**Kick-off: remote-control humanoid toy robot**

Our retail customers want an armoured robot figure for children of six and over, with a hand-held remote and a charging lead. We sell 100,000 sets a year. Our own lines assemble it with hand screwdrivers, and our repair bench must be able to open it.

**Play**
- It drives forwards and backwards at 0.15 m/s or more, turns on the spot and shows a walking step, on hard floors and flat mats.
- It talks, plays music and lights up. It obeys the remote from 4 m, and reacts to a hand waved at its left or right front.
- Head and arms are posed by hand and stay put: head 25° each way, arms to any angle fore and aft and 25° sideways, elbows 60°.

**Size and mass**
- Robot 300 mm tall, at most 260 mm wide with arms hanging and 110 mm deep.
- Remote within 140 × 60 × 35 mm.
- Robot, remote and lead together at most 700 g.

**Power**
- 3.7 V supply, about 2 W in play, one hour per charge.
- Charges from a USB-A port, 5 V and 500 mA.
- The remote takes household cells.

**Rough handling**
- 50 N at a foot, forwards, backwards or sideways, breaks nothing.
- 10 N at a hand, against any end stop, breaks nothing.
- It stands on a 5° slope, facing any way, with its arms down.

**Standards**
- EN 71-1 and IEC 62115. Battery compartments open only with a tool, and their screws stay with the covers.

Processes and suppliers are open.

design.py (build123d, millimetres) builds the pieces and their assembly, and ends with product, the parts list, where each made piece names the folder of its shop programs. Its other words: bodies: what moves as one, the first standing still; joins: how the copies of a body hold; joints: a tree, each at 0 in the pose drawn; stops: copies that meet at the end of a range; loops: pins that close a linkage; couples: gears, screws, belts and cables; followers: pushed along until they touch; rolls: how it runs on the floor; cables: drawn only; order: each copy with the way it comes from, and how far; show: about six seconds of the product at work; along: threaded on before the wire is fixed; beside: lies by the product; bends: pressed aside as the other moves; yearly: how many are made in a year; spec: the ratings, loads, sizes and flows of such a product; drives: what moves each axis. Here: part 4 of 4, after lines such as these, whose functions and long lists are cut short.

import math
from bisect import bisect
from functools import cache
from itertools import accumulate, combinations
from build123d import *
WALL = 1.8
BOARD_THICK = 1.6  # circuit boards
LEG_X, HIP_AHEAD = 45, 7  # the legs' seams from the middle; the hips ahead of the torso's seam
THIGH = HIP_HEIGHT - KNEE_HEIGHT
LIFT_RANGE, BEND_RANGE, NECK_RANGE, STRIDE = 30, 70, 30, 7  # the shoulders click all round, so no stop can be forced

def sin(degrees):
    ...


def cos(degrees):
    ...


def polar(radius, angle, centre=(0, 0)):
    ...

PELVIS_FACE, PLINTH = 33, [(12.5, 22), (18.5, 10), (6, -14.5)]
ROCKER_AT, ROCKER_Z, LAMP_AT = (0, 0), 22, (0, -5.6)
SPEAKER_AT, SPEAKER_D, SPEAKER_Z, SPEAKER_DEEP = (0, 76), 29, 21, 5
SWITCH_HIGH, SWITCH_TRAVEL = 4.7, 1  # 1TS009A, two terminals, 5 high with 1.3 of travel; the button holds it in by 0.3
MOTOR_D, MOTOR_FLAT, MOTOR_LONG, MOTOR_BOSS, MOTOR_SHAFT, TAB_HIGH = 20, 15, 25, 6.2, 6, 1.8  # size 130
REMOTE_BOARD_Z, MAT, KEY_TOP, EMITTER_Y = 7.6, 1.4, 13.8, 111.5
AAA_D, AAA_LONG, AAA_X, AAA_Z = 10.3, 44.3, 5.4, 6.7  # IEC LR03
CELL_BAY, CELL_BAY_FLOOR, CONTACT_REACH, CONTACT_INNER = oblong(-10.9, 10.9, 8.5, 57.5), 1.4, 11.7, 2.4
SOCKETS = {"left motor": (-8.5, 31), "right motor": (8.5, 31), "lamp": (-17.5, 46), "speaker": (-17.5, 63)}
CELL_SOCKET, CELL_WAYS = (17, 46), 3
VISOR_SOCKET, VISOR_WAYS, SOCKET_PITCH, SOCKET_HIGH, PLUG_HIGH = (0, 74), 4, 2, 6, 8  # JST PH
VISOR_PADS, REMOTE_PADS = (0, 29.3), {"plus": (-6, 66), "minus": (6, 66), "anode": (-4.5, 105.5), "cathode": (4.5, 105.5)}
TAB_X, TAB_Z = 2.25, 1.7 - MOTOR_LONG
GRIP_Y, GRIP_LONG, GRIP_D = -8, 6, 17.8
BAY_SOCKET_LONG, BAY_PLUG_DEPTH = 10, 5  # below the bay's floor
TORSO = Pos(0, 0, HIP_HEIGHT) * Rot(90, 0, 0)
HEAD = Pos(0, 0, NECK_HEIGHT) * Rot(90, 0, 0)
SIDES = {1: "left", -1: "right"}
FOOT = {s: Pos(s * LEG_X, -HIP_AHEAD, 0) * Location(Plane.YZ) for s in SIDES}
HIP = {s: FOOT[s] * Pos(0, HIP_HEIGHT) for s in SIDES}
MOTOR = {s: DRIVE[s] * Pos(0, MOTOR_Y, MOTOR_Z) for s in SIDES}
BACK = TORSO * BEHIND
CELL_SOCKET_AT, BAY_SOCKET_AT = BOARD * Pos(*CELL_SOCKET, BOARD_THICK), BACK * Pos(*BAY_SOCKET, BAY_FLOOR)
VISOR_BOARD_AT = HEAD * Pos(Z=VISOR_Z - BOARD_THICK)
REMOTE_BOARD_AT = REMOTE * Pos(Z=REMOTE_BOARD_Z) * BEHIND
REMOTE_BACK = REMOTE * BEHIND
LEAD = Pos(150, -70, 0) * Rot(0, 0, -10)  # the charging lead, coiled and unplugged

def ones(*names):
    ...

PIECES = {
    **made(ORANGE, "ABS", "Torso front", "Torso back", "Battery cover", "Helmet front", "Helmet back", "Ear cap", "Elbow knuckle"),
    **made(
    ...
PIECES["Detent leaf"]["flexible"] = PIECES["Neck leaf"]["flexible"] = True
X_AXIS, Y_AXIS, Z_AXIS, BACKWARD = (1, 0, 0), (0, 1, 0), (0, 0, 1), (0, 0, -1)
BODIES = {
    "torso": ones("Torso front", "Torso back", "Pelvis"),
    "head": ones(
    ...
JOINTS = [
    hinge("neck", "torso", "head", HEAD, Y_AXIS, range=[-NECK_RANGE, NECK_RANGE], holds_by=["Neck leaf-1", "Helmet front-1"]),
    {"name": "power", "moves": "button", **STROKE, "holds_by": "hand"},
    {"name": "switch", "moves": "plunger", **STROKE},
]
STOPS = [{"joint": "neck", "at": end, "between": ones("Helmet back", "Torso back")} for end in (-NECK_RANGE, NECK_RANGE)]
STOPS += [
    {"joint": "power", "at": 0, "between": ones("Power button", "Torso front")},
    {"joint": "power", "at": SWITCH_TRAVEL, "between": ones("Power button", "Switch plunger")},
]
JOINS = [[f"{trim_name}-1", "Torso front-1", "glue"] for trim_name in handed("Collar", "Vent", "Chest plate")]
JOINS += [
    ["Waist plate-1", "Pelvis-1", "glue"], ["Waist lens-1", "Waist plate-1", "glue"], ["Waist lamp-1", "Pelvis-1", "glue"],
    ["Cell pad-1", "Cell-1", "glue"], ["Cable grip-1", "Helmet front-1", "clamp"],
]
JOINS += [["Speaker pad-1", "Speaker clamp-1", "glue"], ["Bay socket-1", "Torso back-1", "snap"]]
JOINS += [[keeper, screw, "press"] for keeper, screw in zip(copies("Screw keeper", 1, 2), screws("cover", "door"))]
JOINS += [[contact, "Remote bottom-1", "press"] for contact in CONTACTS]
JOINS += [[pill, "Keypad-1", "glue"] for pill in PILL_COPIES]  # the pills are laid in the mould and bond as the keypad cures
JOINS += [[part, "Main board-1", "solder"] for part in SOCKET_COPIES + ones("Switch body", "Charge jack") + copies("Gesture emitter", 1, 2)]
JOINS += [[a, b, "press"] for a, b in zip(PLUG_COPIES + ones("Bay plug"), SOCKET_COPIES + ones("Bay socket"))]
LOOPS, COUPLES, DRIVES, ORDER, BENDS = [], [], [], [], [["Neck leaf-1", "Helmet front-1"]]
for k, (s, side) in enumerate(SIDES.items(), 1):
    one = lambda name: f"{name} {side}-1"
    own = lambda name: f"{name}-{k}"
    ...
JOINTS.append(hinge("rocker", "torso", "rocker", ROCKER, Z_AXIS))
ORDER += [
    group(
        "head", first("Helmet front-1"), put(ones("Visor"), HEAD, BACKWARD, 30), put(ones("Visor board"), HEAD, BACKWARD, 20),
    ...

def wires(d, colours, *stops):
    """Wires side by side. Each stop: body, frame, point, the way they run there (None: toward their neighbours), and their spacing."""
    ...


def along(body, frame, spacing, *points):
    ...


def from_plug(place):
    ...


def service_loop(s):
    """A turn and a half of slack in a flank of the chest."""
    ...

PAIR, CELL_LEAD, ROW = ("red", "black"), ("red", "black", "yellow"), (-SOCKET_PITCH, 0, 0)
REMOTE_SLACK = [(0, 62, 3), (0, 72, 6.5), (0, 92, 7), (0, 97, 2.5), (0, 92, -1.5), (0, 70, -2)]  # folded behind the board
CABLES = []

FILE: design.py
for s, side in SIDES.items():
    thigh_name, leg = f"{side} thigh", f"{side} lower leg"
    CABLES += wires(
        1.1, PAIR, *from_plug(SOCKETS[f"{side} motor"]),
        *along("torso", TORSO, (1.2, 0, 0), (s * 8.3, 28.5, 9.5), (s * 6, 20, 6), (s * 5.5, 11, 5)),
        *along("torso", TORSO, (0, 0, -1.2 * s), (s * 10, 2, 6)),
        *(("torso", TORSO, (s * x, 0, HIP_AHEAD), (s, 0, 0), (0, 1.2, 0)) for x in (22, LEG_X - 5)),
        (thigh_name, HIP[s], (-6, 0, s * 0.3), (-1, 0, 0), (0, 1.2, 0)),
        *along(
            thigh_name, HIP[s], (-1.2, 0, 0), (-11, -6, 0), (-9, -18, 0), (-3.5, -29, 0), (-3.5, -38, 0), (-6.8, -46, 0), (-6.8, -53, 0),
            (-6, -60, 0),
        ),
        *along(leg, FOOT[s], (-1.2, 0, 0), (-0.5, 80, s * -2), (8, 66, s * -10)),
        (leg, MOTOR[s], (0, MOTOR_FLAT / 2 + TAB_HIGH, TAB_Z), (0, -1, 0), (-2 * s * TAB_X, 0, 0)),
    )
CABLES += wires(
    0.8, ("red", "blue", "white", "black"), *from_plug(VISOR_SOCKET), *along("torso", TORSO, (1, 0, 0), (0, 75.5, 8), (0, 83, 1)),
    *(("head", HEAD, (0, y, 0), Y_AXIS, (0.9, 0, 0)) for y in (GRIP_Y, GRIP_Y + GRIP_LONG)),
    *along("head", HEAD, (0.9, 0, 0), (-2.8, 5, -0.5), (-6.2, 12, -1), (-3, 23, -1)),
    ("head", VISOR_BOARD_AT, (*VISOR_PADS, 0), Z_AXIS, (SOCKET_PITCH, 0, 0)),
)
CABLES += wires(
    0.9, PAIR, *from_plug(SOCKETS["lamp"]), *along("torso", TORSO, (1, 0, 0), (15, 43.5, 9), (3, 33, 5), (0, 19, 8)),
    *along("torso", TORSO, (10.4, 0, 0), (0, 8.5, 19), (0, 1.5, 24.6)),
    ("torso", TORSO, (0, LAMP_AT[1], PELVIS_FACE - WALL - 4), (0, -1, 0.8), (3, 0, 0)),
)
CABLES += wires(
    0.9, PAIR, *from_plug(SOCKETS["speaker"]), *along("torso", TORSO, (0, 0, 1.1), *service_loop(1), (14, 42, -4)),
    *along("torso", TORSO, (1.1, 0, 0), (5, 52, -8), (0, 63, -10)),
    ("torso", BACK, (0, SPEAKER_AT[1] - 10.5, SPEAKER_Z - 2.3), Z_AXIS, (-5, 0, 0)),
)
CABLES += wires(
    1, CELL_LEAD, *from_plug(CELL_SOCKET), *along("torso", TORSO, (1.1, 0, 0), (-14, 49, 9), (-14, 59, 8)),
    *along("torso", TORSO, (0, 0, 1.1), *service_loop(-1)), ("torso", BAY_SOCKET_AT, (0, 4, -BAY_SOCKET_LONG - 6), None, ROW),
    ("torso", BAY_SOCKET_AT, (0, 0, -BAY_SOCKET_LONG), Z_AXIS, ROW),
)
CABLES += wires(
    1, CELL_LEAD, *(("torso", BAY_SOCKET_AT, (0, *polar(4, a, (-4, PLUG_HIGH))), (0, -sin(a), cos(a)), ROW) for a in range(0, 181, 45)),
)
CABLES += wires(
    0.9, PAIR, ("torso", REMOTE_BACK, (0, CELL_BAY[2][1], 2.8), Y_AXIS, (2 * AAA_X, 0, 0)),
    *along("torso", REMOTE_BACK, (2 * AAA_X, 0, 0), *REMOTE_SLACK),
    ("torso", REMOTE_BOARD_AT, (0, REMOTE_PADS["minus"][1], BOARD_THICK), BACKWARD, (2 * REMOTE_PADS["minus"][0], 0, 0)),
)
CABLES += wires(
    0.6, PAIR, ("torso", REMOTE_BACK, (0, EMITTER_Y - 2, -0.2), (0, -1, -0.6), (3, 0, 0)),
    ("torso", REMOTE_BOARD_AT, (0, REMOTE_PADS["cathode"][1], BOARD_THICK), BACKWARD, (2 * REMOTE_PADS["cathode"][0], 0, 0)),
)
COIL = [(*polar(24, 90 * k, (-8, 58)), 1.3 + 0.7 * k) for k in range(11)]
CABLES += wires(
    2.4, ["black"], ("torso", LEAD, (0, 18, 4), Y_AXIS, (0, 0, 0)), *along("torso", LEAD, (0, 0, 0), *COIL),
    ("torso", LEAD, (-16, 14, 3.5), (0, -1, 0), (0, 0, 0)),
)

STEP = round(2 * THIGH * sin(STRIDE))  # the torso's advance while one foot stands and the other rolls past it

product = {
    "name": "Remote-control humanoid toy robot",
    "yearly": 100000,
    "pieces": PIECES,
    "bodies": BODIES,
    "joins": JOINS,
    "joints": JOINTS,
    "stops": STOPS,
    "loops": LOOPS,
    "couples": COUPLES,
    "followers": [{"joint": "switch", "between": ones("Switch plunger", "Power button"), "toward": -1}],  # by the switch's own spring
    "bends": BENDS,
    "drives": DRIVES,
    # Each foot has its own motor, so the robot also steps and spins; roll turns both alike
    "rolls": {
        "along": [0, -1, 0],
        "wheels": [
            ["left wheel", "Tyre-1"], ["right wheel", "Tyre-3"], ["left heel roller", "Idler roller-1"], ["right heel roller", "Idler roller-2"],
        ],
    },
    "cables": CABLES,
    "beside": ones("Remote top", "Remote bottom", "USB plug", "Barrel plug"),
    "order": ORDER,
    "show": [
        {"move": {"power": SWITCH_TRAVEL}, "seconds": 0.2},
        {"move": {"power": 0}, "light": True, "seconds": 0.2},
        *({"move": {"roll": STEP * k, "left hip": STRIDE * (-1) ** k}, "seconds": 0.4} for k in range(1, 5)),
        {"move": {"roll": STEP * 4.5, "left hip": 0}, "seconds": 0.3},
        {"move": {"roll": 0}, "seconds": 0.7},
        {
            "move": {"left swing": 90, "right swing": 190, "left lift": 25, "right lift": 25, "left elbow": -36, "right elbow": 36, "neck": 25},
            "seconds": 1.6,
        },
        {
            "move": {"left swing": 0, "right swing": 0, "left lift": 0, "right lift": 0, "left elbow": 0, "right elbow": 0, "neck": -15},
            "seconds": 1.4,
        },
    ],
    "spec": {"size": [None, None, 300], "grams": 625, "volts": 3.7, "watts": 2, "run_hours": 1},
}
